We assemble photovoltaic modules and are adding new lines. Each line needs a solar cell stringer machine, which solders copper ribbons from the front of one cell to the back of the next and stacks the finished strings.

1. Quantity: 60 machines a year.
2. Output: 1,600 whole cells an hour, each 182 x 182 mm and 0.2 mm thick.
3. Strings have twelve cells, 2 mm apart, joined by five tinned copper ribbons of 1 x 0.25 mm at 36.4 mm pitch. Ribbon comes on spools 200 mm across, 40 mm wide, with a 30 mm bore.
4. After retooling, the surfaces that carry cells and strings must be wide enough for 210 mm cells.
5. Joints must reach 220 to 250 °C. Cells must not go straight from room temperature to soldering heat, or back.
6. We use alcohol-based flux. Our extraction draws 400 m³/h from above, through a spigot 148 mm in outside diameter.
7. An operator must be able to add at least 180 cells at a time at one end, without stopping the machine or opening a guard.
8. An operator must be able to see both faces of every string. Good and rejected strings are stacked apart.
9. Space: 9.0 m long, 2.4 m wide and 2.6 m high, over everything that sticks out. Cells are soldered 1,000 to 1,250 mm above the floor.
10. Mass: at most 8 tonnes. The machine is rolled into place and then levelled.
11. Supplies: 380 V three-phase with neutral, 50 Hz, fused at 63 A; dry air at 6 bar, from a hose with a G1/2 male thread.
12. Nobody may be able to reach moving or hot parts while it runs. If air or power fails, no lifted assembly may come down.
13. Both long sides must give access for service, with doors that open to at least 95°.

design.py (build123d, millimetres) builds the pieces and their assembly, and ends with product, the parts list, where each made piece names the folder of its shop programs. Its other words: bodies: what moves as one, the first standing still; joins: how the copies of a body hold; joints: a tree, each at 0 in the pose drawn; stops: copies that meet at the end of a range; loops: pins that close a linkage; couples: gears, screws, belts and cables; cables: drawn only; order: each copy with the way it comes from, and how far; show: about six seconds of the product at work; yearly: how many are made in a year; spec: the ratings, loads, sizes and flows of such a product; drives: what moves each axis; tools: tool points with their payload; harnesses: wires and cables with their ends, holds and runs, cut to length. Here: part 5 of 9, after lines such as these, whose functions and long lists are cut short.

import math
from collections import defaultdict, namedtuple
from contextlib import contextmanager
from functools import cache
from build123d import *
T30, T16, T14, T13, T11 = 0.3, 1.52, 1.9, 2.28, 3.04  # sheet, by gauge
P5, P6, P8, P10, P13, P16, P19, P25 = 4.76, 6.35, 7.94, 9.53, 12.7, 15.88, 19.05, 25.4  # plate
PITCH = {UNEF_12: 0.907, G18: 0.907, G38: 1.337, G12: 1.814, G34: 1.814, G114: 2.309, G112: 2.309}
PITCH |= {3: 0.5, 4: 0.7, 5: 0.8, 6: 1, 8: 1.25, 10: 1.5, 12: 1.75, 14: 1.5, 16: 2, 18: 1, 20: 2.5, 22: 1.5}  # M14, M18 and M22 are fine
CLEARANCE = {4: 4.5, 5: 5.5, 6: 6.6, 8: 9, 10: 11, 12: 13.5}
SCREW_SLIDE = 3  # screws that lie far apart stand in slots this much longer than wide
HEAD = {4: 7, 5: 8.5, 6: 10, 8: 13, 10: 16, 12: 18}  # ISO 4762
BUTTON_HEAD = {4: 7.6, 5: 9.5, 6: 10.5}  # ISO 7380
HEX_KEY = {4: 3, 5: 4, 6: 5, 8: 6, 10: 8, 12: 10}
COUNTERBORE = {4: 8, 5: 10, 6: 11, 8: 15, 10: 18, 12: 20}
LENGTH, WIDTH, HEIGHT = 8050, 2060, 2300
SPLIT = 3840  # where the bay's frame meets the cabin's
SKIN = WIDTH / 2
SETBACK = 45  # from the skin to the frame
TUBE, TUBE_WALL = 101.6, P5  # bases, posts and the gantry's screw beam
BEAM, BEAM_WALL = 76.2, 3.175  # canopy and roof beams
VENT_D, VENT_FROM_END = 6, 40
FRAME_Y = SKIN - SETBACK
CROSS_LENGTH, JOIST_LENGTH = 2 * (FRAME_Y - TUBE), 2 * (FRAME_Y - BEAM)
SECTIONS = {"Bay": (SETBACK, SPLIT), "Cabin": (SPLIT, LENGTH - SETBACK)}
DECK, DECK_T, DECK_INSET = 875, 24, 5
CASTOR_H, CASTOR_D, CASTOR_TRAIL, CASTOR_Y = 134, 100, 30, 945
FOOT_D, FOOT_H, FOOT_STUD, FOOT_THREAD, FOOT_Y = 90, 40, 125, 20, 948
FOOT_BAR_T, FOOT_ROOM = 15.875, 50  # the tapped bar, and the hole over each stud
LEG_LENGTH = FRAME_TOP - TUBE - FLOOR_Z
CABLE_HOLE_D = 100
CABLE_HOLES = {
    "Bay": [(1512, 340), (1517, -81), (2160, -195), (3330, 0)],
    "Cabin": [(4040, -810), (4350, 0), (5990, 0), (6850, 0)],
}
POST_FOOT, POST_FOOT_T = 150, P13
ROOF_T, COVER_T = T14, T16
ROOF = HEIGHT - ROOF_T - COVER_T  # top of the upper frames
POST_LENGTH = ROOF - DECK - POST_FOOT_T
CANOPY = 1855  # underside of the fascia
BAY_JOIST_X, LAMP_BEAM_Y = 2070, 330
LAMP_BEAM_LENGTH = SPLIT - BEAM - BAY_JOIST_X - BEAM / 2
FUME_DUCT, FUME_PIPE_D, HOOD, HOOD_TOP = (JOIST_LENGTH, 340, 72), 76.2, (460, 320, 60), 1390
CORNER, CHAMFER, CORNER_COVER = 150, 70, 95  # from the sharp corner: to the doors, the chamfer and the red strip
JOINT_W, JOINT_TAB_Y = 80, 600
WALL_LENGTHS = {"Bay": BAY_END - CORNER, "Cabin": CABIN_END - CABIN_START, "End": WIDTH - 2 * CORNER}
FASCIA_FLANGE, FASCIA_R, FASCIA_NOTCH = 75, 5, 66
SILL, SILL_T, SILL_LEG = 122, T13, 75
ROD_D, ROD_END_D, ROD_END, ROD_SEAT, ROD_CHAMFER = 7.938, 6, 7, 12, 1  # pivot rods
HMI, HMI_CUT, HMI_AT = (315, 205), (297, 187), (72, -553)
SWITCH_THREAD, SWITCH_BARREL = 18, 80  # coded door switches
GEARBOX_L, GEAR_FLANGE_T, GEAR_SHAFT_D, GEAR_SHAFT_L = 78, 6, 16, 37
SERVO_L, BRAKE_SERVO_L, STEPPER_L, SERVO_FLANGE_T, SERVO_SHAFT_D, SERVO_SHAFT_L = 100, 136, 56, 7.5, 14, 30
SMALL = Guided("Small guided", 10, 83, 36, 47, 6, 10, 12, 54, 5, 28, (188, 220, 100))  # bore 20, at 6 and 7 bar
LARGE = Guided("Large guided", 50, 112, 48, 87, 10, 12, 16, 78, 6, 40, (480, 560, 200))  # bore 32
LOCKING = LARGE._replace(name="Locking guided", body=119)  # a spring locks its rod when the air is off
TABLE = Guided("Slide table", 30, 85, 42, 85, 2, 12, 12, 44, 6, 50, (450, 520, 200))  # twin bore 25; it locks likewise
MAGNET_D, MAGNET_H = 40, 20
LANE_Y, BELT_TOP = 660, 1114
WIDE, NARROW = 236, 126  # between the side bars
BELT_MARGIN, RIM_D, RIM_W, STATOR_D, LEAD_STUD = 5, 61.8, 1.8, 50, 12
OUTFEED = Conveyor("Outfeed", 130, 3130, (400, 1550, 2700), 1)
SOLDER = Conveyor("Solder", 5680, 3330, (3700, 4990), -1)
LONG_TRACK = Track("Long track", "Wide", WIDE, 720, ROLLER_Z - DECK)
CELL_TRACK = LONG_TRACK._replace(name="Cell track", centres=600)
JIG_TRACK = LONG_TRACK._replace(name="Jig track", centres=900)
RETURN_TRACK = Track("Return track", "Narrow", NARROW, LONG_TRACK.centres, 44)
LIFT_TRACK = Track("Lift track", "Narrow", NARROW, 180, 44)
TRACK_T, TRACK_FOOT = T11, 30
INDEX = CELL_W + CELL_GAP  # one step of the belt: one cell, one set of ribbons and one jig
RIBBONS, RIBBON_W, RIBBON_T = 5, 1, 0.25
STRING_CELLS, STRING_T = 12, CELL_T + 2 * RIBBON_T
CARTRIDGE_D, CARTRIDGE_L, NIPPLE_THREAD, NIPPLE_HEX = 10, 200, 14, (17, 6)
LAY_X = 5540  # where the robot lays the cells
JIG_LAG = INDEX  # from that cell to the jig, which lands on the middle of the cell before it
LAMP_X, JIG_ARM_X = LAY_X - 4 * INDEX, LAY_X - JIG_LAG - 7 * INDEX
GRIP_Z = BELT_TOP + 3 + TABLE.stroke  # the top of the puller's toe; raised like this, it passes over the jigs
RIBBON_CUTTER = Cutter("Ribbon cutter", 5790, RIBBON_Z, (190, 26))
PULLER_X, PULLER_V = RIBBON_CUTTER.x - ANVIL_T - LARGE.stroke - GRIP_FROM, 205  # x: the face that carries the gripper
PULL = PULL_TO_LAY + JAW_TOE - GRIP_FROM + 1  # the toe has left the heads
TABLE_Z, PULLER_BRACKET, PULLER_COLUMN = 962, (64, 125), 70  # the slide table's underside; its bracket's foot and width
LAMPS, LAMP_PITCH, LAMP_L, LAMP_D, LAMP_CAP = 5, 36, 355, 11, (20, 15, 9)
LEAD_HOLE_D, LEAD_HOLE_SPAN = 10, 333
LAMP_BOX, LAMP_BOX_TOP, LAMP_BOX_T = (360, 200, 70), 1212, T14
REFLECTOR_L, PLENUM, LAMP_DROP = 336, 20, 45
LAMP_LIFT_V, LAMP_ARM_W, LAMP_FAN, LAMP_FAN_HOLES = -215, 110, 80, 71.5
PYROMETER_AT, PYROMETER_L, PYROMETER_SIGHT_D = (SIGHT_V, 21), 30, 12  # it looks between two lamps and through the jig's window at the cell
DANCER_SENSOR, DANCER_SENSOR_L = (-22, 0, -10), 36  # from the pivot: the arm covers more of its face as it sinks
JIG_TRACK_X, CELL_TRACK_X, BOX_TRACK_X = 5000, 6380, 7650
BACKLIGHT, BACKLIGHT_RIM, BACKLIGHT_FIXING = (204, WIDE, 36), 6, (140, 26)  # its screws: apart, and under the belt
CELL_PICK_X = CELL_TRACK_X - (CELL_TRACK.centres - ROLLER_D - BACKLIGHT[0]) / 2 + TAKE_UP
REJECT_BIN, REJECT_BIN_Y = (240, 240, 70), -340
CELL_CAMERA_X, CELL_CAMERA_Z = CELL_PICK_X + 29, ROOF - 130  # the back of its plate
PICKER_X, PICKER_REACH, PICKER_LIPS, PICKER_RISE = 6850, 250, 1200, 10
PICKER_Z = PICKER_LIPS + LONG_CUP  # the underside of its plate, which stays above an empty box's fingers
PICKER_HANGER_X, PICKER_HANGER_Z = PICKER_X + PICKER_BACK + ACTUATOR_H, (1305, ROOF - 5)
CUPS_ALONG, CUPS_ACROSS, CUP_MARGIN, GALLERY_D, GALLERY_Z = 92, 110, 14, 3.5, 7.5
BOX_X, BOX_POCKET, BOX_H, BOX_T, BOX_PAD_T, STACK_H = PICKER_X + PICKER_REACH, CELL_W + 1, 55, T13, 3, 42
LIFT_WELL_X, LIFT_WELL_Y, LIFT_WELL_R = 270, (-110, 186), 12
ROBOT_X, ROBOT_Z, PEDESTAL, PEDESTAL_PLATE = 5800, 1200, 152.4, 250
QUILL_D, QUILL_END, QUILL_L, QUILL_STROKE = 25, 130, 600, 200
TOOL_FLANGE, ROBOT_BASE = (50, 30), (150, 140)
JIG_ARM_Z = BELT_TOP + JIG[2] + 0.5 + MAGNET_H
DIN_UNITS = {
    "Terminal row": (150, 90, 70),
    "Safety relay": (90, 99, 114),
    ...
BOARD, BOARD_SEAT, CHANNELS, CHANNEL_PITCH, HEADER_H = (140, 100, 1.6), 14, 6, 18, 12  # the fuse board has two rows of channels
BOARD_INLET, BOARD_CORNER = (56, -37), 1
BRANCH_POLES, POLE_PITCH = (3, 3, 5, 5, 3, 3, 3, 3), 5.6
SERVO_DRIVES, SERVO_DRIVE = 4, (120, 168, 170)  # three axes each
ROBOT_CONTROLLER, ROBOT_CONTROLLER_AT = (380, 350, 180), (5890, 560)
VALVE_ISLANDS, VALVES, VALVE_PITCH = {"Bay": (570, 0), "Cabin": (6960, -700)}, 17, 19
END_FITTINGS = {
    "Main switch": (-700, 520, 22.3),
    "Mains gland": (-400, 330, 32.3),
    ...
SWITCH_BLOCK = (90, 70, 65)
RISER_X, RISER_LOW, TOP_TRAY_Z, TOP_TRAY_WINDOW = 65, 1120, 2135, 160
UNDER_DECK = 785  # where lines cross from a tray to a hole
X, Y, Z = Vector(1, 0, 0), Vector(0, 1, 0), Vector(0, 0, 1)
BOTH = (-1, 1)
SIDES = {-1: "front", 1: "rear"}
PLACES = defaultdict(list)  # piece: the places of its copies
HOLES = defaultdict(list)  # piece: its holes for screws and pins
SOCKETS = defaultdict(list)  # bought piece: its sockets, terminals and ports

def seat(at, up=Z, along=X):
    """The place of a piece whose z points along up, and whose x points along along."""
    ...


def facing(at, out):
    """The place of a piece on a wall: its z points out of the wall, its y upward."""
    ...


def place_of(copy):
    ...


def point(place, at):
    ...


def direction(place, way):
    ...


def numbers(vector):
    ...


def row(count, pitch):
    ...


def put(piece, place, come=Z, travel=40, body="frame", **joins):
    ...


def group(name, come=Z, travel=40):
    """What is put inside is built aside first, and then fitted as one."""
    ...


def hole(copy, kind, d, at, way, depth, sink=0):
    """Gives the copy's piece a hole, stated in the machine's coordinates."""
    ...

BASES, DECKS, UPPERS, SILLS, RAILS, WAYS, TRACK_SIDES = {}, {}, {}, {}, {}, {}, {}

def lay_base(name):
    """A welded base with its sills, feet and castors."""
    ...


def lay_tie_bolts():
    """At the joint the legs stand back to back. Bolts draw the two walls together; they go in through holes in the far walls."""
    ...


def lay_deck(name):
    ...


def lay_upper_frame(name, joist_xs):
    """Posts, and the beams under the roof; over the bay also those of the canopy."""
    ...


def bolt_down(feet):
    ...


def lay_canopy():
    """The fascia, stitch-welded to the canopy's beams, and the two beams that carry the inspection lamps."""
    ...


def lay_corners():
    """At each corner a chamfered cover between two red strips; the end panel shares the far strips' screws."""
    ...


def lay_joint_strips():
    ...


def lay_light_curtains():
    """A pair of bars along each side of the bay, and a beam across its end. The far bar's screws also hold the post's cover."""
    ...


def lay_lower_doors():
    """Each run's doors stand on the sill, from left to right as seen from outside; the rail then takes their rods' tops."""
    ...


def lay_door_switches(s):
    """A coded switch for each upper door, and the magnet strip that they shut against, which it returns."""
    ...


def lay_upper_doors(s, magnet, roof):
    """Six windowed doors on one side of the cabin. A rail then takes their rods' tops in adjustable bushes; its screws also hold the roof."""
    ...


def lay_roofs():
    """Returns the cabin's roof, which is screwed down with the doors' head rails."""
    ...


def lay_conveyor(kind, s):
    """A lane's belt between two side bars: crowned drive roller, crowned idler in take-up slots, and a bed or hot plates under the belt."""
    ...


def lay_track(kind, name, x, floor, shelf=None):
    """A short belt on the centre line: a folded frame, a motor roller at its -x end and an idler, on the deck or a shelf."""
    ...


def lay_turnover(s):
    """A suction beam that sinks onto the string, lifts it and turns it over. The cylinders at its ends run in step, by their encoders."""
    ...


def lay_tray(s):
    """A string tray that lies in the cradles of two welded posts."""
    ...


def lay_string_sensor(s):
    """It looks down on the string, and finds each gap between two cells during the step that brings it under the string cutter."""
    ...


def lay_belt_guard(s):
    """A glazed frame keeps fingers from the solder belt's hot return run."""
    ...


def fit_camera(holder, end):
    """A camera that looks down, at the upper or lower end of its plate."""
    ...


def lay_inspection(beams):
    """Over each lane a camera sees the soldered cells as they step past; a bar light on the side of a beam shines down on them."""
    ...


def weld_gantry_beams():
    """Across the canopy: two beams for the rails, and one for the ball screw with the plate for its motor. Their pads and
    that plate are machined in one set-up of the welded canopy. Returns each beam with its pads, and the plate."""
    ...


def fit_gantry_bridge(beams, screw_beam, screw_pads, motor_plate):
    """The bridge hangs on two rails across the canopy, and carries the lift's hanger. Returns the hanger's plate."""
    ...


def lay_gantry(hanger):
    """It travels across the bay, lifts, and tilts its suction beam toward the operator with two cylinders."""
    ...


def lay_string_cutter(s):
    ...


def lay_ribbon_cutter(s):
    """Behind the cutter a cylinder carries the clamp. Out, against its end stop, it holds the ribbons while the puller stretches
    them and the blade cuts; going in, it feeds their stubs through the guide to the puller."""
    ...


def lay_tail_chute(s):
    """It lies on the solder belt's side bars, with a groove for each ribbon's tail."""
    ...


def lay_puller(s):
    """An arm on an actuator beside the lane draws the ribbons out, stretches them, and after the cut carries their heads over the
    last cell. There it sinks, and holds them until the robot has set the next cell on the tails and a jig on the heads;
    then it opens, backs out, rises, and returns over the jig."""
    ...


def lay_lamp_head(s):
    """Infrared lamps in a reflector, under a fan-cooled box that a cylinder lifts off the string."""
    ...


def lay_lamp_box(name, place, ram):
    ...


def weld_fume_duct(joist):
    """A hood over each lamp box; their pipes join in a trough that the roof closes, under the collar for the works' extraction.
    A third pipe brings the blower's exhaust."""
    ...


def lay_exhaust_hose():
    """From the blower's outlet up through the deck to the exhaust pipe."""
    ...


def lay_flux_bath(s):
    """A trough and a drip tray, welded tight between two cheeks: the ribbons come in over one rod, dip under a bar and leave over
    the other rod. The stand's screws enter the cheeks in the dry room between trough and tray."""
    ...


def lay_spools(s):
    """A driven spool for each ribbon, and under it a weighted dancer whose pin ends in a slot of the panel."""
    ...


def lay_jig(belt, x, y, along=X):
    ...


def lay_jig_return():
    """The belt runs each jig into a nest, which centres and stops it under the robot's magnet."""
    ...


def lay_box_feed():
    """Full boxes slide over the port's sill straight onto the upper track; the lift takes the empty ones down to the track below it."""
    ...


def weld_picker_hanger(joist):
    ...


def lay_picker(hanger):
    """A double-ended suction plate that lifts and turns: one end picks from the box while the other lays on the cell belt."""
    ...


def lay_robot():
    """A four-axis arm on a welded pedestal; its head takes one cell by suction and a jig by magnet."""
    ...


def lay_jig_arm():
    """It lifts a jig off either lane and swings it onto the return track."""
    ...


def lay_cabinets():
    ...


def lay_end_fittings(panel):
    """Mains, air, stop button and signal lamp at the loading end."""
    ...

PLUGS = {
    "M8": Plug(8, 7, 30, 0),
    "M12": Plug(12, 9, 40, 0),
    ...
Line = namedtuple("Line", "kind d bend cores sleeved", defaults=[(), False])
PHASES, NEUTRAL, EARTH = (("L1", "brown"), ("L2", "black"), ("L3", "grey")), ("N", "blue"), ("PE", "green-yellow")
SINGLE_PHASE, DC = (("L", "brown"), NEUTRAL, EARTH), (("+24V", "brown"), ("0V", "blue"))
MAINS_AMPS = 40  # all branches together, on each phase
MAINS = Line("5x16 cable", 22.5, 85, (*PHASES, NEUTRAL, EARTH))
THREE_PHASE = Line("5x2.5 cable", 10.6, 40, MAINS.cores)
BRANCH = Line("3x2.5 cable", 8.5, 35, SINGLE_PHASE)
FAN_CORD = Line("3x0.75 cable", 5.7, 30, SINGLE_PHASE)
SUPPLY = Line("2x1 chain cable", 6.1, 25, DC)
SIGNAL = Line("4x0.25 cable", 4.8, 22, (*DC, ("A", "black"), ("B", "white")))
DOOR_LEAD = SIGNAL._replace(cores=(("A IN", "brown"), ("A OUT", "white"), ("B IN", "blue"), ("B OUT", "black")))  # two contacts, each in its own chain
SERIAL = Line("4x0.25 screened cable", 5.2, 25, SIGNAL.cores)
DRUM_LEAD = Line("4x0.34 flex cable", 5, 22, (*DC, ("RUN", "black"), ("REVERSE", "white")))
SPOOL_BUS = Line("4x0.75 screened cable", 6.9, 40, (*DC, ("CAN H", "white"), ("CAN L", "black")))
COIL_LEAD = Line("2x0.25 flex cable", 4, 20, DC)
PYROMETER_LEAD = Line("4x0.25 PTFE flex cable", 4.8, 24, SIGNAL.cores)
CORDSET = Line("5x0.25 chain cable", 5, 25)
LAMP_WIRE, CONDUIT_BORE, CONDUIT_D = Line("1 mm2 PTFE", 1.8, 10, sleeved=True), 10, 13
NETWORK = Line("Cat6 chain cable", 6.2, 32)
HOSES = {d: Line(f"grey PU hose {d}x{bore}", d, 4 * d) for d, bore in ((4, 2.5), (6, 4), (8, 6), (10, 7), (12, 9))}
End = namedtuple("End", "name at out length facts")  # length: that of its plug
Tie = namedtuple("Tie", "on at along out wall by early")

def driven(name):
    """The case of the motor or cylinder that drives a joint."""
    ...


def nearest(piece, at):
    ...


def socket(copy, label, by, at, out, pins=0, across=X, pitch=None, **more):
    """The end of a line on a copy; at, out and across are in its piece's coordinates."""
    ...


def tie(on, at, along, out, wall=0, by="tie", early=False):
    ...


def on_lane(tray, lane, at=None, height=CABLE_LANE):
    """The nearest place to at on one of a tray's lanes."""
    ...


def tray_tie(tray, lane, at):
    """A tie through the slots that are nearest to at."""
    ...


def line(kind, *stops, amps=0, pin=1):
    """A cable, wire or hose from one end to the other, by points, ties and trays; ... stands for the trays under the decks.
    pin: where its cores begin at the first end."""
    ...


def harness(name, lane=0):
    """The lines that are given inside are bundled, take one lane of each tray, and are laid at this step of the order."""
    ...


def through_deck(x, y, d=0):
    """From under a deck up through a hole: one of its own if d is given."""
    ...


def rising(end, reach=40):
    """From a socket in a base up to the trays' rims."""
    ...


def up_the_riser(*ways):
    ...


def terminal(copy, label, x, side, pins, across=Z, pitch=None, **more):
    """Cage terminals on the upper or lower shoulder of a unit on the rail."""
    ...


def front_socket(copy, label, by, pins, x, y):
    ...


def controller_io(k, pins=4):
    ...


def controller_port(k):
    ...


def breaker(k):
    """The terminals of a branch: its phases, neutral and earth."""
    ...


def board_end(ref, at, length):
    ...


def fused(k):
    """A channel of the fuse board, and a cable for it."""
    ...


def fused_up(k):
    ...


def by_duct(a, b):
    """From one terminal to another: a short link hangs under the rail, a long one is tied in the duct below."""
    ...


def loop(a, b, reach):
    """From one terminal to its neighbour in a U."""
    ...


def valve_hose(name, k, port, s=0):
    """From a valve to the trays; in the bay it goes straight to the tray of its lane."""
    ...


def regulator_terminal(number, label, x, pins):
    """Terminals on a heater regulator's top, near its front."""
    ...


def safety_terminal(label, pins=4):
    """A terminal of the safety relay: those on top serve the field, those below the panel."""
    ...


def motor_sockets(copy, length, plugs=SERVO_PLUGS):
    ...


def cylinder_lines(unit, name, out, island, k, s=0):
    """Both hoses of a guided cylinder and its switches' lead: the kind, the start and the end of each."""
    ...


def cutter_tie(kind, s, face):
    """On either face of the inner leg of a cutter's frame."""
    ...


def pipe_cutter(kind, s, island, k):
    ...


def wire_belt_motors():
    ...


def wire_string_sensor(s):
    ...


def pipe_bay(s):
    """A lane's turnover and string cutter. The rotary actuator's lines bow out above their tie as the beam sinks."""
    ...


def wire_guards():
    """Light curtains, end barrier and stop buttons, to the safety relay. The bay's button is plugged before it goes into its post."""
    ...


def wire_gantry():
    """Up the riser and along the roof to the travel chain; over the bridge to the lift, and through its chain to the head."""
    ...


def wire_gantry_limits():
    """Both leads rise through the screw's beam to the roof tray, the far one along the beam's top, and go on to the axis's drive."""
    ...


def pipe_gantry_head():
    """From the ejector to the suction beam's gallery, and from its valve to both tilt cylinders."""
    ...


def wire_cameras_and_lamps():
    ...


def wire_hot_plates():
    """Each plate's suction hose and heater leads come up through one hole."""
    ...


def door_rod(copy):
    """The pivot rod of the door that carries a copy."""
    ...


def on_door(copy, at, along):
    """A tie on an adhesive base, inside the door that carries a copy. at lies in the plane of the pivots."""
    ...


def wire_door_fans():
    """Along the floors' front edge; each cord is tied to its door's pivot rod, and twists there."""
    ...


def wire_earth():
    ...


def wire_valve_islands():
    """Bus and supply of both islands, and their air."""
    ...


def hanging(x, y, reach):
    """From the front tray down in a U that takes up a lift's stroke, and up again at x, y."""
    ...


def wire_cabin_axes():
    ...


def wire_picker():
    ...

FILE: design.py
def wire_drum_motors():
    """Each lead comes out of the axle's stud; the lift track's hangs in the lift's well."""
    tracks = (("jig return", JIG_TRACK, 13), ("cell belt", CELL_TRACK, 14), ("box feed", LONG_TRACK, 13), ("box return", RETURN_TRACK, 12), ("lift track", LIFT_TRACK, 9))
    for k, (name, kind, lane) in enumerate(tracks, 3):
        end = socket(driven(name), "", "lead", -Z * (kind.width / 2 + LEAD_STUD), -Z)
        x, y = end.at.X, end.at.Y - 32
        way = [*hanging(x - 15, y + 17, 85), (x - 10, y + 12, DECK)] if kind == LIFT_TRACK else through_deck(x, y, 20)
        if kind.width == WIDE:
            way = [*way, tie(TRACK_SIDES[name][-1], (x, -WIDE / 2 - TRACK_T, DECK + 105), Z, -Y, TRACK_T)]
        with harness(f"{name.capitalize()} motor", lane):
            line(DRUM_LEAD, *controller_io(k), ..., *way, (x, y, end.at.Z), end, amps=1.2)

def wire_cell_feed():
    """The backlight's lead passes through its track's side; the stack sensor is read by the box lift's drive."""
    end = socket("Backlight-1", "", "lead", (0, -WIDE / 2, -BACKLIGHT_FIXING[1]), -Y)
    hole(TRACK_SIDES["cell belt"][-1], "plain", LEAD_HOLE_D, end.at, -Y, TRACK_T)
    with harness("Backlight", 12):
        line(*fused_up(1), ..., *through_deck(end.at.X, end.at.Y - 50, 20), end.at - Y * 45, end, amps=0.75)
    sensor, nozzle = socket("Stack sensor-1", "", "lead", Z * 40, Z), socket("Air nozzle-1", "", "fitting", Z * NIPPLE_HEX[1], Z)
    y = round(sensor.at.Y) + 65
    with harness("Stack sensor", 5):
        line(SIGNAL, *rising(drive_terminal(SERVO_DRIVES, "probe", 0, 1, 4)), ..., *through_deck(sensor.at.X, y, 20), sensor.at + Y * 55, sensor, amps=0.03)
    with harness("Air nozzle", 8):
        line(HOSES[6], *valve_hose("Cabin", VALVES - 1, 0), *through_deck(nozzle.at.X, y, 20), nozzle.at + Y * 70, nozzle)


def wire_spools(s):
    """One bus runs from motor to motor, and each reads the sensor of its own dancer."""
    side, last = SIDES[s].capitalize(), None
    for k in range(1, RIBBONS + 1):
        motor = driven(f"{SIDES[s]} spool {k}")
        (bus_in,), (bus_out,) = motor_sockets(motor, GEARBOX_L + STEPPER_L, (("in", "M12", 5), ("out", "M12", 5)))
        with harness(f"{side} spool bus {k}", 10):
            way = loop(last, bus_in, 70) if last else (*controller_io(13 + (s > 0)), ..., *through_deck(bus_in.at.X, s * 470, 25), bus_in)
            line(SPOOL_BUS, *way, amps=round(0.6 * (RIBBONS + 1 - k), 1))
        with harness(f"{side} dancer sensor {k}"):
            sensor = socket(nearest("Dancer sensor", bus_in.at), "", "lead", Z * DANCER_SENSOR_L, Z)
            line(SIGNAL, *loop(socket(motor, "sensor", "M8", -Z * (GEARBOX_L + STEPPER_L), -Z, 4), sensor, 35), amps=0.03)
        last = bus_out


def wire_lamp_head(s):
    """The wires from the lamps' tabs and the box's earth wire go to the regulator in a conduit; the fan's lead takes the other side."""
    number, side = BOTH.index(s) + 1, SIDES[s].capitalize()
    box, place = f"Lamp box-{number}", PLACES["Lamp box"][number - 1]

    def on_box(u, v):
        return tie(box, point(place, (u, v, 0)), direction(place, X), Z, LAMP_BOX_T)

    def from_below(v):
        """Behind the lift's bracket, out of the swing of the jigs."""
        foot = point(place, (LAMP_LIFT_V - 135, v / 3, 0))
        return ..., *through_deck(foot.X, foot.Y, 30), point(place, (LAMP_LIFT_V - 160, v / 2, 45)), point(place, (LAMP_LIFT_V, v, 30)), on_box(-110, v)

    plug = front_socket(f"Heater regulator-{number}", "lamps", "pluggable 5.08", 2 * LAMPS + 1, 0, -33)
    trunk = [*rising(plug, 90), *from_below(-75)]
    with harness(f"Lamp box {number}", 10):
        for k, v in enumerate(row(LAMPS, LAMP_PITCH)):
            for j, (e, net) in enumerate(zip(BOTH, (NEUTRAL, (f"LAMP{k + 1}", "brown")))):
                u = e * (LAMP_L - 8) / 2
                end = socket(nearest("Infrared lamp", point(place, (0, v, 0))), f"{j + 1}", "spade 4.8", (u, 0, LAMP_CAP[2] / 2), Z)
                lead = point(place, (e * LEAD_HOLE_SPAN / 2, v, 0))
                hole(box, "plain", LEAD_HOLE_D, lead, -Z, LAMP_BOX_T)
                if e < 0 and abs(v) < LAMP_ARM_W / 2:
                    hole(f"Lamp arm-{number}", "plain", LEAD_HOLE_D, lead + Z * P13, -Z, P13)
                turn = [on_box(110, -75)] if e > 0 else [point(place, spot) for spot in ((-60, -72, 22), (-60, v / 2 - 5, 26), (-135, v, 26))]
                line(LAMP_WIRE._replace(cores=[net]), *trunk, *turn, lead + Z * 24, end, amps=4.3, pin=2 * k + j + 1)
        stud = nearest("Button screw M4x6", point(place, (-100, -LAMP_BOX[1] / 2, -LAMP_DROP)))
        up = direction(place_of(stud).inverse(), Z)
        over = [point(place, spot) for spot in ((-75, -85, 14), (-85, -108, 14))]
        line(LAMP_WIRE._replace(cores=[EARTH]), *trunk, *over, socket(stud, "", "ring M4", (0, 0, 0), up), pin=2 * LAMPS + 1)
    with harness(f"{side} lamp fan and pyrometer", 14):
        end = socket(f"Lamp fan-{number}", "", "lead", (-22, LAMP_FAN / 2, 8), Y)
        line(COIL_LEAD, *controller_io(7 + number, 2), *from_below(75), point(place, (-22, 75, 15)), end, amps=0.2)
        start, end = regulator_terminal(number, "pyrometer", 19, 4), socket(f"Pyrometer-{number}", "", "lead", Z * PYROMETER_L, Z)
        line(PYROMETER_LEAD, *rising(start), *from_below(75), point(place, (-20, 80, 25)), point(place, (40, 50, PYROMETER_L + 45)), end.at + Z * 45, end, amps=0.03)


def pipe_down(unit, name, k, out, at, *ties):
    """The lines of a guided cylinder, from the cabin's valves up through a hole of the deck."""
    for port, (kind, start, end) in enumerate(cylinder_lines(unit, name, out, "Cabin", k)):
        line(kind, *start, *through_deck(*at, 25), *ties, end.at + out * (35 + 8 * port + end.length / 3), end)


def pipe_lane(s):
    """Lamp lift, ribbon cutter, feeder and clamp; the hoses of the gripper and its lift swing under the belt as the puller travels."""
    first, side, y = 5 * (s > 0), SIDES[s], s * (LANE_Y + PULLER_V)
    with harness(f"{side.capitalize()} lane hoses", 3):
        at = Vector(LAMP_X - s * 35, s * (LANE_Y + LAMP_LIFT_V - LARGE.thick / 2), DECK + 130)
        pipe_down(LOCKING, f"{side} lamp lift", first, X * -s, (at.X, at.Y + s * 18), tie(nearest("Angle bracket", at), at, Z, Y * s, P10))
        pipe_cutter(RIBBON_CUTTER, s, "Cabin", first + 1)
        up, held = (RIBBON_CUTTER.x + 62, s * (LANE_Y - 110)), cutter_tie(RIBBON_CUTTER, s, 1)
        pipe_down(LARGE, f"{side} feeder", first + 2, Y * -s, up, held)
        for kind, start, end in cylinder_lines(SMALL, f"{side} clamp", Y * -s, "Cabin", first + 3):
            slack = [(x, s * (LANE_Y - 170), end.at.Z) for x in (RIBBON_CUTTER.x + 50, end.at.X)]
            line(kind, *start, *through_deck(*up), held, *slack, end)
        held = tie(nearest("Puller arm", Vector(PULLER_X, y)), (PULLER_X, y, GRIP_Z - 35), Z, X, P19, early=True)
        boom = [*onto_deck(PULLER_X - PULL / 2, s), (PULLER_X - 20, y - s * 130, 975), (PULLER_X + 6, y, 985)]
        for kind, start, end in cylinder_lines(SMALL, f"{side} gripper", Y * s, "Cabin", first + 4):
            line(kind, *start, *boom, held, (PULLER_X + 10, y, end.at.Z), end)
        if s < 0:
            pipe_down(LOCKING, "jig lift", 10, -Y, (JIG_ARM_X - 30, -110))
    bracket = nearest("Puller bracket", Vector(PULLER_X, y))
    back, level = place_of(bracket).position.X - P8, TABLE_Z + 12
    held = tie(bracket, (back, y + s * (TABLE.width / 2 + 8), level), Y, -X, P8, early=True)
    boom = [*onto_deck(back - PULL / 2, s), (back - 45, y - s * 70, level)]
    with harness(f"{side.capitalize()} puller lift", 3):
        for kind, start, end in cylinder_lines(TABLE, f"{side} puller lift", Y * s, "Cabin", 14 + (s > 0)):
            line(kind, *start, *boom, held, *((x, end.at.Y + s * 45, z) for x, z in ((back - 12, level), (end.at.X + 6, end.at.Z))), end)


def onto_deck(x, s):
    """Up through the deck beside a lane, and over to a tie on it; from there a line swings with the puller."""
    x, y = round(x), s * (LANE_Y - 250)
    arch = [(x, y + s * v, DECK + z) for v, z in ((0, 35), (50, 35), (95, 6))]
    return *through_deck(x, y, 25), *arch, tie(DECKS["Cabin"], (x, y + s * 120, DECK), Y, Z, DECK_T, early=True), (x, y + s * 190, DECK + 15)


def pipe_picker():
    """Two hoses to each end of the plate rise along its axis, from loops under the deck."""
    plate, level, edge = "Picker plate-1", PICKER_Z + GALLERY_Z, PICKER_REACH + CUPS_ALONG / 2 + CUP_MARGIN
    for k, e in enumerate(BOTH, 11):
        with harness(f"Picker vacuum {k - 10}", 9 + e):
            x, held = PICKER_X + e * 14, tie(plate, (PICKER_X + e * 90, 0, PICKER_Z), X, -Z, P16)
            for port, side in enumerate(BOTH):
                mouth = Vector(PICKER_X + e * edge, side * CUPS_ACROSS / 2, level)
                end = socket(plate, f"{k}{'AB'[port]}", "fitting", point(place_of(plate).inverse(), mouth), X * -e)
                around = [(PICKER_X + e * 140, side * 50, PICKER_Z - 5), *((PICKER_X + e * u, side * 92, level) for u in (180, edge + 30)), mouth + X * e * 30]
                line(HOSES[4], *valve_hose("Cabin", k, port), *hanging(x, 0, 140), (x, 0, PICKER_Z - 15), held, *around, end)


def wire_robot():
    """Its maker's two cables and the user's lines end on its base; the latter come out again at the tool flange."""
    base, control, quill, head = "Robot base-1", "Robot controller-1", "Robot quill-1", "Robot head-1"

    def to_base(label, by, s, z, pins=0, lane=5):
        """From the cross tray's front or rear end, and up the pedestal."""
        end, x = socket(base, label, by, (ROBOT_BASE[0] / 2, 18 * s, z), X, pins), on_lane(WAYS["cross"], lane).X
        held = tray_tie(WAYS["cross"], lane, Vector(x, s * 75))
        above = tie("Pedestal tube-1", (ROBOT_X + PEDESTAL / 2, s * (15 + 30 * (5 - lane)), 1020), Z, X, P6)
        bow = [(end.at.X + 1.6 * end.length + 40, end.at.Y, level) for level in (ROBOT_Z - 75, end.at.Z)]
        return (x, s * 240, UNDER_DECK), held, (x, 0, UNDER_DECK - 25), (x, 0, DECK), above, *bow, end

    cables = ((Line("18x0.75 screened cable", 12.7, 65), "motors", "M23", 19, 60, 4), (Line("16x0.25 screened cable", 9, 50), "encoders", "M17", 17, 110, 0.5))
    for k, (kind, label, by, pins, z, amps) in enumerate(cables):
        with harness(f"Robot {label}"):
            line(kind, *rising(socket(control, label, by, (50 * k + 30, 130, ROBOT_CONTROLLER[2]), Z, pins)), *to_base(label, by, 1, z, pins, 5 - k), amps=amps)
    with harness("Robot bus", 8):
        line(NETWORK, *controller_port(5), ..., *rising(socket(control, "bus", "RJ45", (-150, 130, ROBOT_CONTROLLER[2]), Z, 8))[::-1])
    with harness("Robot signals", 7):
        line(CORDSET, *controller_io(11, 5), ..., *to_base("user", "M12", -1, 50, 5, 4), amps=0.25)
    with harness("Robot vacuum", 7):
        for port in (0, 1):
            line(HOSES[6], *valve_hose("Cabin", 13, port), *to_base(f"air {port + 1}", "fitting", -1, 85 + 25 * port))
    r, level = TOOL_FLANGE[0] / 2, QUILL_END + 20
    for side, label in zip(BOTH, "AB"):
        start = socket(quill, label, "fitting", (0, side * r, level), Y * side)
        end = socket(head, label, "fitting", (CUPS_ALONG / 2 + CUP_MARGIN, side * CUPS_ACROSS / 2, GALLERY_Z), X)
        with harness(f"Robot head hose {label}"):
            line(HOSES[4], start, start.at + Y * side * 58, end.at + Vector(32, side * 40, 8), end.at + X * 32, end)
    with harness("Robot head magnet"):
        end = socket(nearest("Electromagnet", place_of(head).position), "", "lead", (0, MAGNET_D / 2, -MAGNET_H / 2), Y)
        line(COIL_LEAD, socket(quill, "user", "M8", (-r, 0, level), -X, 3), end.at + Vector(65, 25, 30), end.at + Y * 35, end, amps=0.25)


def wire_jig_magnet():
    """Its lead hangs from the top tray along the arm's axis, and twists there."""
    top, tip = JIG_ARM_Z + P16, JIG_ARM_X + LANE_Y
    end = socket(nearest("Electromagnet", Vector(tip, 0)), "", "lead", (0, MAGNET_D / 2, -MAGNET_H / 2), Y)
    ties = [tie("Jig arm-1", (x, 0, top), X, Z, P16) for x in (JIG_ARM_X + 100, JIG_ARM_X + 350, tip - 60)]
    down = [(JIG_ARM_X, 0, TOP_TRAY_Z + 62), (JIG_ARM_X - 15, 0, top + 25)]
    with harness("Jig magnet", 2):
        line(COIL_LEAD, *controller_io(10, 2), *up_the_riser(), *down, *ties, (tip - 5, 15, top + 10), (tip, 55, top + 8), end.at + Y * 35, end, amps=0.25)


def wire_door_switches(s):
    """Each switch reaches through the beam; its cable joins the others on the beam's underside."""
    beam, inner, low = UPPERS["Cabin"].top_beams[s], s * (FRAME_Y - BEAM), ROOF - BEAM
    places = [place for place in PLACES["Door switch"] if place.position.Y * s > 0]
    way = [*up_the_riser()[: None if s > 0 else -1], (SPLIT + 175, s * 820, TOP_TRAY_Z + s * 50)]
    with harness(f"{SIDES[s].capitalize()} door switches", 6 + (s > 0)):
        ties = [tie(beam, (x, inner + s * 25, low), X, -Z, BEAM_WALL) for x in (SPLIT + 330, *(place.position.X - 90 for place in places))]
        for k, place in enumerate(places):
            x, _, z = place.position
            hole(beam, "plain", SWITCH_THREAD + 2, (x, inner, z), Y * s, BEAM_WALL)
            start = terminal("Terminal row-1", f"{SIDES[s]} door {k + 1}", row(24, 6.2)[k + len(places) * (s > 0)], 1, 4)
            end = socket(nearest("Door switch", place.position), "", "M12", -Z * SWITCH_BARREL, -Z, 4)
            line(DOOR_LEAD, *rising(start), *way, ties[0], ties[k + 1], (x - 30, inner + s * 20, low - 15), (x - 5, inner - s * 85, low - 30), (x, inner - s * 85, z), end, amps=0.03)


def wire_touch_panel():
    """Both cables come up beside its door's hinge, and are tied to the pivot rod."""
    panel = "Touch panel-1"
    x, y, _ = place_of(rod := door_rod(panel)).position
    way = [..., *through_deck(round(x) + 110, y + 165, 30), (x + 110, y + 150, 960), (x + 100, y + 18, 1000), (x + 22, y, 1110), tie(rod, (x + ROD_D / 2, y, 1200), Z, X)]
    way += [(x + 12, y, 1290), (x + 115, y, 1290), on_door(panel, Vector(x + 115, y, 1200), Z)]
    with harness("Touch panel", 4):
        for (kind, *start), label, by, pins, v in (((NETWORK, *controller_port(7)), "bus", "RJ45", 8, 20), (fused_up(CHANNELS), "supply", "pluggable 5.08", 2, -20)):
            end = socket(panel, label, by, (-HMI_CUT[0] / 2, v, -26), -X, pins, Y)
            line(kind, *start, *way, (x + 115, end.at.Y, end.at.Z), end, amps=0.5 * (kind != NETWORK))


# ---- The cabinet's harnesses
def wire_mains():
    """From the gland through the main switch to the main breaker."""
    y, z, _ = END_FITTINGS["Mains gland"]
    below, above = (socket("Main switch block-1", label, "ferrule", (0, side * SWITCH_BLOCK[1] / 2, 48), Y * side, 5, pitch=16) for label, side in (("in", -1), ("out", 1)))
    with harness("Mains lead"):
        outside = End("works supply", Vector(LENGTH + 150, y, z), -X, 0, {"by": "open", "at": [LENGTH + 150, y, z], "out": numbers(-X)})
        way = [(LENGTH - 130, y, z), (LENGTH - 130, y - 150, z), (below.at.X, below.at.Y, z)]
        line(MAINS, outside, tie("Mains gland-1", (LENGTH + 10, y, z), X, Vector(), by="gland"), *way, below, amps=MAINS_AMPS)
    with harness("Mains", 11):
        feed = rising(terminal("Main breaker-1", "in", 0, 1, 5, X, 18))
        line(MAINS, *feed, WAYS["Cabin", -1], (above.at.X, -400, 700), (above.at.X, above.at.Y, 700), above, amps=MAINS_AMPS)


def wire_switchgear():
    """From the main breaker through both contactors to the branch breakers; the power supply and the fans are fed ahead of them."""
    heavy = Line("16 mm2", 7.3, 22, PHASES, True)
    links = (
        (heavy, terminal("Main breaker-1", "out", -22, -1, 3, X, 14), terminal("Contactor-2", "in", 0, -1, 3, X, 16), 70),
        (heavy, terminal("Contactor-2", "out", 0, 1, 3, X, 16), terminal("Contactor-1", "in", 0, 1, 3, X, 16), 70),
        (heavy, terminal("Contactor-1", "out", 0, -1, 3, X, 16), terminal("Branch breakers-1", "switched", 50, -1, 3, X, 13.5), 70),
        (heavy._replace(cores=(PHASES[0], NEUTRAL, EARTH)), terminal("Main breaker-1", "direct", 14, -1, 3, X, 9), terminal("Branch breakers-1", "direct", -10, -1, 3, X, 13.5), 115),
    )
    for k, (kind, a, b, reach) in enumerate(links, 1):
        with harness(f"Mains link {k}"):
            line(kind, *loop(a, b, reach), amps=MAINS_AMPS)


def drive_terminal(number, label, x, side, pins, by="ferrule"):
    return socket(f"Servo drive-{number}", label, by, (x, side * (SERVO_DRIVE[1] / 2 - 13), 30 if side < 0 else 110 if by == "RJ45" else 60), Y * side, pins, Z)


def wire_branches():
    """From the branch breakers to the drives, the robot's controller, the blower, the regulators, the power supply and the fans' terminals."""
    with harness("Branches", 11):
        for k, number in enumerate((2, 4)):
            line(BRANCH, *rising(breaker(4 + k)), ..., *rising(drive_terminal(number, "mains in", 30, 1, 3))[::-1], amps=9)
        end = socket("Suction blower-1", "", "ferrule", (0, 195, 275), Z, 3)
        line(BRANCH, *rising(breaker(6)), ..., (end.at.X, -100, UNDER_DECK), end, amps=5.2)
        end = socket("Robot controller-1", "mains", "ferrule", (140, 120, ROBOT_CONTROLLER[2]), Z, 3)
        line(BRANCH, *rising(breaker(7)), ..., *rising(end)[::-1], amps=10)
        line(FAN_CORD, *rising(breaker(1)), ..., *rising(terminal("Terminal row-1", "fans", row(24, 6.2)[22], 1, 3))[::-1], amps=1.6)
    with harness("Drive bus", 8):
        line(NETWORK, *controller_port(4), ..., *rising(drive_terminal(4, "bus in", 30, 1, 8, "RJ45"))[::-1])
    links = [(THREE_PHASE, loop(breaker(4 - k), regulator_terminal(k, "mains", -16, 5), 130 - 20 * k), 13) for k in (1, 2)]
    links.append((FAN_CORD, loop(breaker(0), terminal("Power supply-1", "mains", 20, 1, 3), 60), 4.5))
    links += [(BRANCH, loop(drive_terminal(k + 1, "mains out", -30, 1, 3), drive_terminal(k, "mains in", 30, 1, 3), 90), 4.5) for k in (1, 3)]
    for k in range(1, SERVO_DRIVES):
        links.append((NETWORK, loop(drive_terminal(k + 1, "bus out", -30, 1, 8, "RJ45"), drive_terminal(k, "bus in", 30, 1, 8, "RJ45"), 55), 0))
        links.append((SUPPLY, loop(drive_terminal(k + 1, "24 V out", -30, -1, 2), drive_terminal(k, "24 V in", 30, -1, 2), 70), 2.5))
    for k, (kind, stops, amps) in enumerate(links, 1):
        with harness(f"Panel link {k}"):
            line(kind, *stops, amps=amps)


def wire_controls():
    """24 V from the power supply through the fuse board; all that feeds a valve or a motor goes on through the safety relay's contacts."""
    supply = Line("6 mm2", 4.8, 20, (("+24V", "red"), DC[1]))
    links = [(supply, by_duct(terminal("Power supply-1", "24 V", 25, -1, 2, X, 9), board_end("J13", BOARD_INLET, 5)), 26)]
    loads = {7: (safety_terminal("supply", 2), 3), 8: (terminal("Controller-1", "logic", -20, -1, 2), 1.5), 12: (safety_terminal("valves in", 2), 6)}
    for k, label, x, amps, reach in ((9, "outputs", -35, 7, 85), (10, "CAN supply", -50, 6, 65)):
        loads[k] = safety_terminal(f"{label} in", 2), amps
        links.append((SUPPLY, loop(safety_terminal(label, 2), terminal("Controller-1", label, x, -1, 2), reach), amps))
    links.append((SIGNAL, loop(safety_terminal("status"), terminal("Controller-1", "safety status", -65, -1, 4), 45), 0.05))
    for k, (end, amps) in loads.items():
        kind, outlet = fused(k)
        links.append((kind, by_duct(outlet, end), amps))
    end = drive_terminal(SERVO_DRIVES, "24 V in", 30, -1, 2)
    beside = [(end.at.X + 70, end.at.Y, z) for z in (UNDER_DECK, end.at.Z - 55)]
    links.append((fused(CHANNELS + 5)[0], (*fused_up(CHANNELS + 5)[1:], ..., *beside, end.at - Z * 55, end), 3))
    links.append((DOOR_LEAD, by_duct(safety_terminal("doors"), terminal("Terminal row-1", "doors", -40, -1, 4)), 0.4))
    bus = [terminal(f"Heater regulator-{k}", label, x, -1, 4, X, POLE_PITCH) for k, label, x in ((1, "bus in", -18), (1, "bus out", 18), (2, "bus in", 18))]
    links += [(SERIAL, by_duct(terminal("Controller-1", "RS-485", 70, -1, 4), bus[0]), 0.3), (SERIAL, loop(*bus[1:], 45), 0.15)]
    for k in (1, 2):
        coil = socket(f"Contactor-{k}", "coil", "ferrule", (0, -DIN_UNITS["Contactor"][1] / 2, 70), -Y, 4)
        links.append((SIGNAL, by_duct(safety_terminal(f"K{k}"), coil), 0.3))
    ducted = [link for link in links if any(isinstance(stop, Tie) for stop in link[1])]
    for k, bundled in enumerate([ducted, *([link] for link in links if not any(link is other for other in ducted))], 1):
        with harness(f"Control link {k}", 7):
            for kind, stops, amps in bundled:
                line(kind, *stops, amps=amps)


def wire_decks():
    """All that is wired before the upper frames go on."""
    wire_belt_motors()
    wire_hot_plates()
    wire_cabin_axes()
    wire_drum_motors()
    wire_cell_feed()
    for s in BOTH:
        pipe_bay(s)
        wire_string_sensor(s)
        pipe_lane(s)
        wire_spools(s)
        wire_lamp_head(s)
    wire_robot()


def wire_frames():
    """All that is wired before the doors and roofs go on."""
    wire_mains()
    wire_valve_islands()
    wire_gantry()
    wire_gantry_limits()
    pipe_gantry_head()
    wire_cameras_and_lamps()
    wire_picker()
    pipe_picker()
    wire_jig_magnet()


def lay_machine():
    """The whole machine, in the order of assembly."""
    for name in SECTIONS:
        lay_base(name)
    lay_tie_bolts()
    lay_cabinets()
    wire_switchgear()
    wire_branches()
    wire_controls()
    wire_earth()
    for name in SECTIONS:
        lay_deck(name)
    for s in BOTH:
        lamp_lift = lay_lamp_head(s)
        belt = lay_conveyor(SOLDER, s)
        put("Cell string", Pos(LAY_X - (STRING_CELLS + 1) * INDEX / 2, s * LANE_Y, BELT_TOP), rests=belt)
        lay_jig(belt, LAY_X - JIG_LAG - INDEX, s * LANE_Y)
        lay_lamp_box(*lamp_lift)
        lay_tail_chute(s)
        lay_ribbon_cutter(s)
        lay_puller(s)
        lay_flux_bath(s)
        lay_spools(s)
        lay_string_cutter(s)
        lay_string_sensor(s)
        lay_belt_guard(s)
        lay_conveyor(OUTFEED, s)
        lay_turnover(s)
        lay_tray(s)
    lay_jig_return()
    lay_track(CELL_TRACK, "cell belt", CELL_TRACK_X, DECK)
    put("Reject bin", seat((CELL_PICK_X, REJECT_BIN_Y, DECK), -Z), rests=DECKS["Cabin"])
    lay_box_feed()
    lay_jig_arm()
    lay_robot()
    wire_decks()
    with group("canopy", Z, 600):
        feet = lay_upper_frame("Bay", [BAY_JOIST_X])
        gantry_beams = weld_gantry_beams()
        lay_inspection(lay_canopy())
        lay_gantry(fit_gantry_bridge(*gantry_beams))
    bolt_down(feet)
    with group("cabin frame", Z, 1500):
        feet = lay_upper_frame("Cabin", [LAMP_X + (FUME_DUCT[1] + BEAM) / 2, CELL_CAMERA_X + BEAM / 2, PICKER_HANGER_X + TUBE + BEAM / 2])
        duct_joist, camera_joist, picker_joist = UPPERS["Cabin"].joists
        weld_fume_duct(duct_joist)
        hanger = weld_picker_hanger(picker_joist)
        fit_camera(put("Camera plate", facing((CELL_CAMERA_X, 0, CELL_CAMERA_Z), -X), -X, weld=camera_joist), -1)
        lay_picker(hanger)
    bolt_down(feet)
    lay_exhaust_hose()
    lay_end_fittings(lay_corners())
    lay_joint_strips()
    wire_frames()
    lay_lower_doors()
    lay_light_curtains()
    wire_guards()
    magnets = {s: lay_door_switches(s) for s in BOTH}
    wire_door_fans()
    for s in BOTH:
        wire_door_switches(s)
    roof = lay_roofs()
    for s in BOTH:
        lay_upper_doors(s, magnets[s], roof)
    wire_touch_panel()


lay_machine()

# ======== Pieces
UP = (Align.CENTER, Align.CENTER, Align.MIN)
DOWN = (Align.CENTER, Align.CENTER, Align.MAX)
CUT = Mode.SUBTRACT


@cache
def hole_form(kind, d, depth, sink):
    """What a drill, tap or counterbore takes away, from z = 0 along +z."""
    r = (CLEARANCE[d] if kind == "clear" else d) / 2
    outline = [(COUNTERBORE[d] / 2, 0), (COUNTERBORE[d] / 2, sink), (r, sink)] if sink else [(r, 0)]
    outline.append((r, depth))
    if kind == "blind":
        core, floor = (d - PITCH[d]) / 2, depth + 2 * PITCH[d]
        outline += [(core, depth), (core, floor), (0, floor + 0.6 * core)]
    else:
        outline.append((0, depth + 0.6 * r * (kind == "gallery")))
    with BuildPart() as form:
        with BuildSketch(Plane.XZ):
            Polygon((0, 0), *outline, align=None)
        revolve(axis=Axis.Z)
    return form.part.solid()


def drill(piece):
    """Cuts the holes for the piece's screws and pins into the part that is being built, and gives a bought unit its sockets."""
    if HOLES[piece]:
        add([hole_form(h.kind, h.d, h.depth, h.sink).moved(Location(Plane(h.at, z_dir=h.way))) for h in HOLES[piece]], mode=CUT)
    for plug, pins, pitch, place in SOCKETS[piece]:
        with Locations(place):
            if plug.collar:
                Cylinder(plug.size / 2, plug.collar + 1, align=DOWN)
                Cylinder(plug.size / 2 - 2, 2, align=DOWN, mode=CUT)
            elif plug == PLUGS["ferrule"]:
                with GridLocations(pitch, 1, pins, 1):
                    Box(plug.size, plug.size, 2, align=DOWN, mode=CUT)
            else:
                Box(pins * pitch, plug.size, 1, align=DOWN, mode=CUT)


def screw_slots(piece):
    """Draws the piece's screw holes out to slots along x, in the part that is being built. A middle one stays round, and locates it."""
    for h in (h for h in HOLES[piece] if h.kind == "clear" and h.at[0]):
        with BuildSketch(Plane(h.at, X, h.way)) as slot:
            SlotCenterToCenter(SCREW_SLIDE, CLEARANCE[h.d])
        extrude(slot.sketch, amount=h.depth, mode=CUT)


def outline(*points):
    """A sketch through the points (u, v), or (u, v, radius) where the corner is round."""
    with BuildSketch() as sketch:
        with BuildLine():
            Polyline(*[p[:2] for p in points], close=True)
        make_face()
        for u, v, radius in (p for p in points if len(p) == 3):
            fillet(sketch.vertices().sort_by_distance((u, v))[0], radius)
    return sketch.sketch


def folded(t, *path, radius=None):
    """The section of a bent sheet, t thick to the left of the path; the inner radius is t unless given."""
    inner = radius or t
    points = [Vector(p) for p in path]
    ways = [(b - a).normalized() for a, b in zip(points, points[1:])]
    near, far = [], []
    for p, a, b in zip(points, [ways[0], *ways], [*ways, ways[-1]]):
        q = p + Z.cross(a + b) * (t / (1 + a.dot(b)))
        turn = a.cross(b).Z
        near.append((p.X, p.Y, inner + t * (turn > 0)) if abs(turn) > 1e-6 else (p.X, p.Y))
        far.append((q.X, q.Y, inner + t * (turn < 0)) if abs(turn) > 1e-6 else (q.X, q.Y))
    return outline(*near, *far[::-1])


def run(section, length, plane=Plane.YZ, mode=Mode.ADD):
    """Extrudes a section to both sides of a plane, in the part that is being built."""
    with BuildSketch(plane) as sketch:
        add(section)
    extrude(sketch.sketch, amount=length / 2, both=True, mode=mode)


def block(xs, ys, zs, mode=Mode.ADD):
    """A box between two values on each axis, in the part that is being built."""
    with Locations([(sum(xs) / 2, sum(ys) / 2, sum(zs) / 2)]):
        Box(abs(xs[1] - xs[0]), abs(ys[1] - ys[0]), abs(zs[1] - zs[0]), mode=mode)


def disc(d, z0, z1, at=(0, 0), mode=Mode.ADD):
    """A cylinder along z, in the part that is being built."""
    with Locations([(*at, (z0 + z1) / 2)]):
        Cylinder(d / 2, abs(z1 - z0), mode=mode)


def span(size, middle=0):
    return middle - size / 2, middle + size / 2


def square_tube(piece, length, size=TUBE, wall=TUBE_WALL, vent=True):
    """Square tube along x. One that is welded shut at both ends has a vent."""
    with BuildPart() as tube:
        with BuildSketch(Plane.YZ):
            RectangleRounded(size, size, 2 * wall)
            RectangleRounded(size - 2 * wall, size - 2 * wall, wall, mode=CUT)
        extrude(amount=length / 2, both=True)
        if vent:
            disc(VENT_D, -size / 2, 0, (VENT_FROM_END - length / 2, 0), CUT)
        drill(piece)
    return tube.part

def plate(piece, length, width, t, corner=4):
    """A rectangular plate that lies on z = 0."""
    with BuildPart() as part:
        with BuildSketch():
            RectangleRounded(length, width, corner) if corner else Rectangle(length, width)
        extrude(amount=t)
        drill(piece)
    return part.part


def profile(piece, section, length, plane=Plane.YZ):
    """A piece of one section or outline: a bent sheet, an extrusion or a cut plate."""
    with BuildPart() as part:
        run(section, length, plane)
        drill(piece)
    return part.part


def turned(piece, *points):
    """A piece turned about z, from its (radius, z) outline."""
    with BuildPart() as part:
        with BuildSketch(Plane.XZ):
            add(outline(*points))
        revolve(axis=Axis.Z)
        drill(piece)
    return part.part


def ring(bore, outside, width):
    with BuildPart() as part:
        with BuildSketch():
            Circle(outside / 2)
            Circle(bore / 2, mode=CUT)
        extrude(amount=width)
    return part.part


# ---- Standard screws
def make_cap_screw(d, length):
    with BuildPart() as screw:
        Cylinder(HEAD[d] / 2, d, align=UP)
        chamfer(screw.edges().sort_by(Axis.Z)[-1], d / 10)
        Cylinder(d / 2, length, align=DOWN)
        with BuildSketch(Plane.XY.offset(d)):
            RegularPolygon(HEX_KEY[d] / 2, 6, major_radius=False)
        extrude(amount=-0.55 * d, mode=CUT)
    return screw.part


def make_button_screw(d, length):
    rim, high = BUTTON_HEAD[d] / 2, 0.55 * d
    with BuildPart() as screw:
        with BuildSketch(Plane.XZ):
            with BuildLine():
                Polyline((0.42 * d, high), (0, high), (0, -length), (d / 2, -length), (d / 2, 0), (rim, 0), (rim, 0.08 * d))
                RadiusArc((0.42 * d, high), (rim, 0.08 * d), 1.2 * d)
            make_face()
        revolve(axis=Axis.Z)
        with BuildSketch(Plane.XY.offset(high)):
            RegularPolygon(0.31 * d, 6, major_radius=False)
        extrude(amount=-0.35 * d, mode=CUT)
    return screw.part


def make_hexagon_screw(d, length):
    """ISO 4017, threaded up to its head."""
    with BuildPart() as screw:
        with BuildSketch():
            RegularPolygon(HEAD[d] / 2, 6, major_radius=False)
        extrude(amount=2 * d / 3)
        Cylinder(d / 2, length, align=DOWN)
    return screw.part


def hex_nut(d, flats, high):
    with BuildPart() as nut:
        with BuildSketch():
            RegularPolygon(flats / 2, 6, major_radius=False)
            Circle(d / 2, mode=CUT)
        extrude(amount=high)
    return nut.part


def make_nut_m8():
    return hex_nut(8, 13, 6.8)


def make_nut_m12():
    return hex_nut(12, 18, 10.8)


# ---- Frames
def section_length(name):
    return SECTIONS[name][1] - SECTIONS[name][0]


def make_bay_bottom_tube():
    return square_tube("Bay bottom tube", section_length("Bay"), vent=False)


def make_cabin_bottom_tube():
    return square_tube("Cabin bottom tube", section_length("Cabin"), vent=False)


def make_bay_top_tube():
    return square_tube("Bay top tube", section_length("Bay"), vent=False)


def make_cabin_top_tube():
    return square_tube("Cabin top tube", section_length("Cabin"), vent=False)


def make_cross_tube():
    return square_tube("Cross tube", CROSS_LENGTH)


def make_end_cross_tube():
    return square_tube("End cross tube", CROSS_LENGTH, vent=False)


def make_corner_leg():
    return square_tube("Corner leg", LEG_LENGTH, vent=False)


def make_inner_leg():
    return square_tube("Inner leg", LEG_LENGTH)


def make_joint_leg():
    return square_tube("Joint leg", LEG_LENGTH, vent=False)


def foot_bar(name):
    with BuildPart() as bar:
        Box(section_length(name), TUBE, FOOT_BAR_T)
        drill(f"{name} foot bar")
    return bar.part


def make_bay_foot_bar():
    return foot_bar("Bay")


def make_cabin_foot_bar():
    return foot_bar("Cabin")


def make_bay_floor():
    return plate("Bay floor", section_length("Bay") - TUBE, CROSS_LENGTH - 4, T11)


def make_cabin_floor():
    return plate("Cabin floor", section_length("Cabin") - TUBE, CROSS_LENGTH - 4, T11)


def sill(name):
    return profile(f"{name} sill", folded(SILL_T, (-SILL_T, 0), (-SILL_T, -SETBACK), (SILL_LEG, -SETBACK)), WALL_LENGTHS[name])


def make_bay_sill():
    return sill("Bay")


def make_cabin_sill():
    return sill("Cabin")


def make_end_sill():
    return sill("End")


def deck_outline(reach):
    """A deck from the joint to the machine's end at x = reach, notched for the joint strips and the corner covers."""
    way, edge, notch = math.copysign(1, reach), SKIN - DECK_INSET, FRAME_Y - 1
    joint_notch, corner_notch = way * (JOINT_W / 2 + 2), reach - way * (CORNER + 2)
    end_notch, end = reach - way * (SETBACK + 1), reach - way * DECK_INSET
    half = [(0, notch), (joint_notch, notch, 6), (joint_notch, edge), (corner_notch, edge), (corner_notch, notch, 6)]
    half += [(end_notch, notch), (end_notch, SKIN - CORNER - 2, 6), (end, SKIN - CORNER - 2)]
    return [*half, *[(p[0], -p[1], *p[2:]) for p in half[::-1]]]


def deck(name, reach):
    with BuildPart() as part:
        with BuildSketch():
            add(outline(*deck_outline(reach)))
            with Locations([(x - SPLIT, y) for x, y in CABLE_HOLES[name]]):
                Circle(CABLE_HOLE_D / 2, mode=CUT)
            if name == "Cabin":
                with Locations((BOX_X - SPLIT, sum(LIFT_WELL_Y) / 2)):
                    RectangleRounded(LIFT_WELL_X, LIFT_WELL_Y[1] - LIFT_WELL_Y[0], LIFT_WELL_R, mode=CUT)  # the box lift's well
        extrude(amount=DECK_T, dir=-Z)
        drill(f"{name} deck")
    return part.part


def make_bay_deck():
    return deck("Bay", -SPLIT)


def make_cabin_deck():
    return deck("Cabin", LENGTH - SPLIT)


def make_post():
    return square_tube("Post", POST_LENGTH, vent=False)


def make_front_corner_post():
    return square_tube("Front corner post", POST_LENGTH, vent=False)


def make_rear_corner_post():
    return square_tube("Rear corner post", POST_LENGTH, vent=False)


def make_post_foot():
    return plate("Post foot", POST_FOOT, TUBE, POST_FOOT_T)


def make_bay_beam():
    return square_tube("Bay beam", section_length("Bay") - 2 * TUBE, BEAM, BEAM_WALL)


def make_cabin_beam():
    return square_tube("Cabin beam", section_length("Cabin") - 2 * TUBE, BEAM, BEAM_WALL)


def make_end_beam():
    return square_tube("End beam", CROSS_LENGTH, BEAM, BEAM_WALL)


def make_joist():
    return square_tube("Joist", JOIST_LENGTH, BEAM, BEAM_WALL)


def make_lamp_beam():
    return square_tube("Lamp beam", LAMP_BEAM_LENGTH, BEAM, BEAM_WALL)


def make_levelling_foot():
    with BuildPart() as foot:
        with BuildSketch(Plane.XZ):
            add(outline((0, 0), (FOOT_D / 2, 0), (FOOT_D / 2, 14, 10), (16, FOOT_H - 10), (0, FOOT_H - 10)))
        revolve(axis=Axis.Z)
        disc(FOOT_THREAD, FOOT_H, FOOT_H + FOOT_STUD)
        for z, high in ((FOOT_H, 10), (CASTOR_H, 16)):  # the stud's hexagon and the lock nut
            with BuildSketch(Plane.XY.offset(z)):
                RegularPolygon(15, 6, major_radius=False)
            extrude(amount=-high)
    return foot.part


def make_castor():
    axle = (CASTOR_TRAIL, CASTOR_D / 2 - CASTOR_H)
    with BuildPart() as castor:
        with BuildSketch(Plane.XZ):
            with Locations(axle):
                Circle(CASTOR_D / 2)
        extrude(amount=22, both=True)
        fillet(castor.edges().filter_by(GeomType.CIRCLE), 6)
        cheek = outline((-34, -16), (34, -16), (axle[0] + 16, axle[1] - 14, 10), (axle[0] - 12, axle[1] - 14, 10))
        for y in row(2, 53):
            run(cheek, 5, Plane.XZ.offset(y))
        with Locations((axle[0], 0, axle[1])):
            Cylinder(8, 66, rotation=(90, 0, 0))
        block(span(68), span(58), (-21, -16))
        disc(68, -16, 0)
        disc(FOOT_THREAD, 0, 15)
    return castor.part


# ---- Covers and doors
def fascia(piece, length):
    high = ROOF + COVER_T - CANOPY
    with BuildPart() as part:
        run(folded(COVER_T, (high, -FASCIA_FLANGE), (high, 0), (0, 0), (0, -FASCIA_FLANGE), radius=FASCIA_R), length)
        for x in row(2, length):
            block(span(2 * FASCIA_NOTCH, x), (0, high), (-FASCIA_FLANGE, 1 - SETBACK), CUT)  # the flanges clear the posts
        drill(piece)
    return part.part


def make_side_fascia():
    return fascia("Side fascia", WALL_LENGTHS["Bay"])


def make_end_fascia():
    return fascia("End fascia", WALL_LENGTHS["End"])
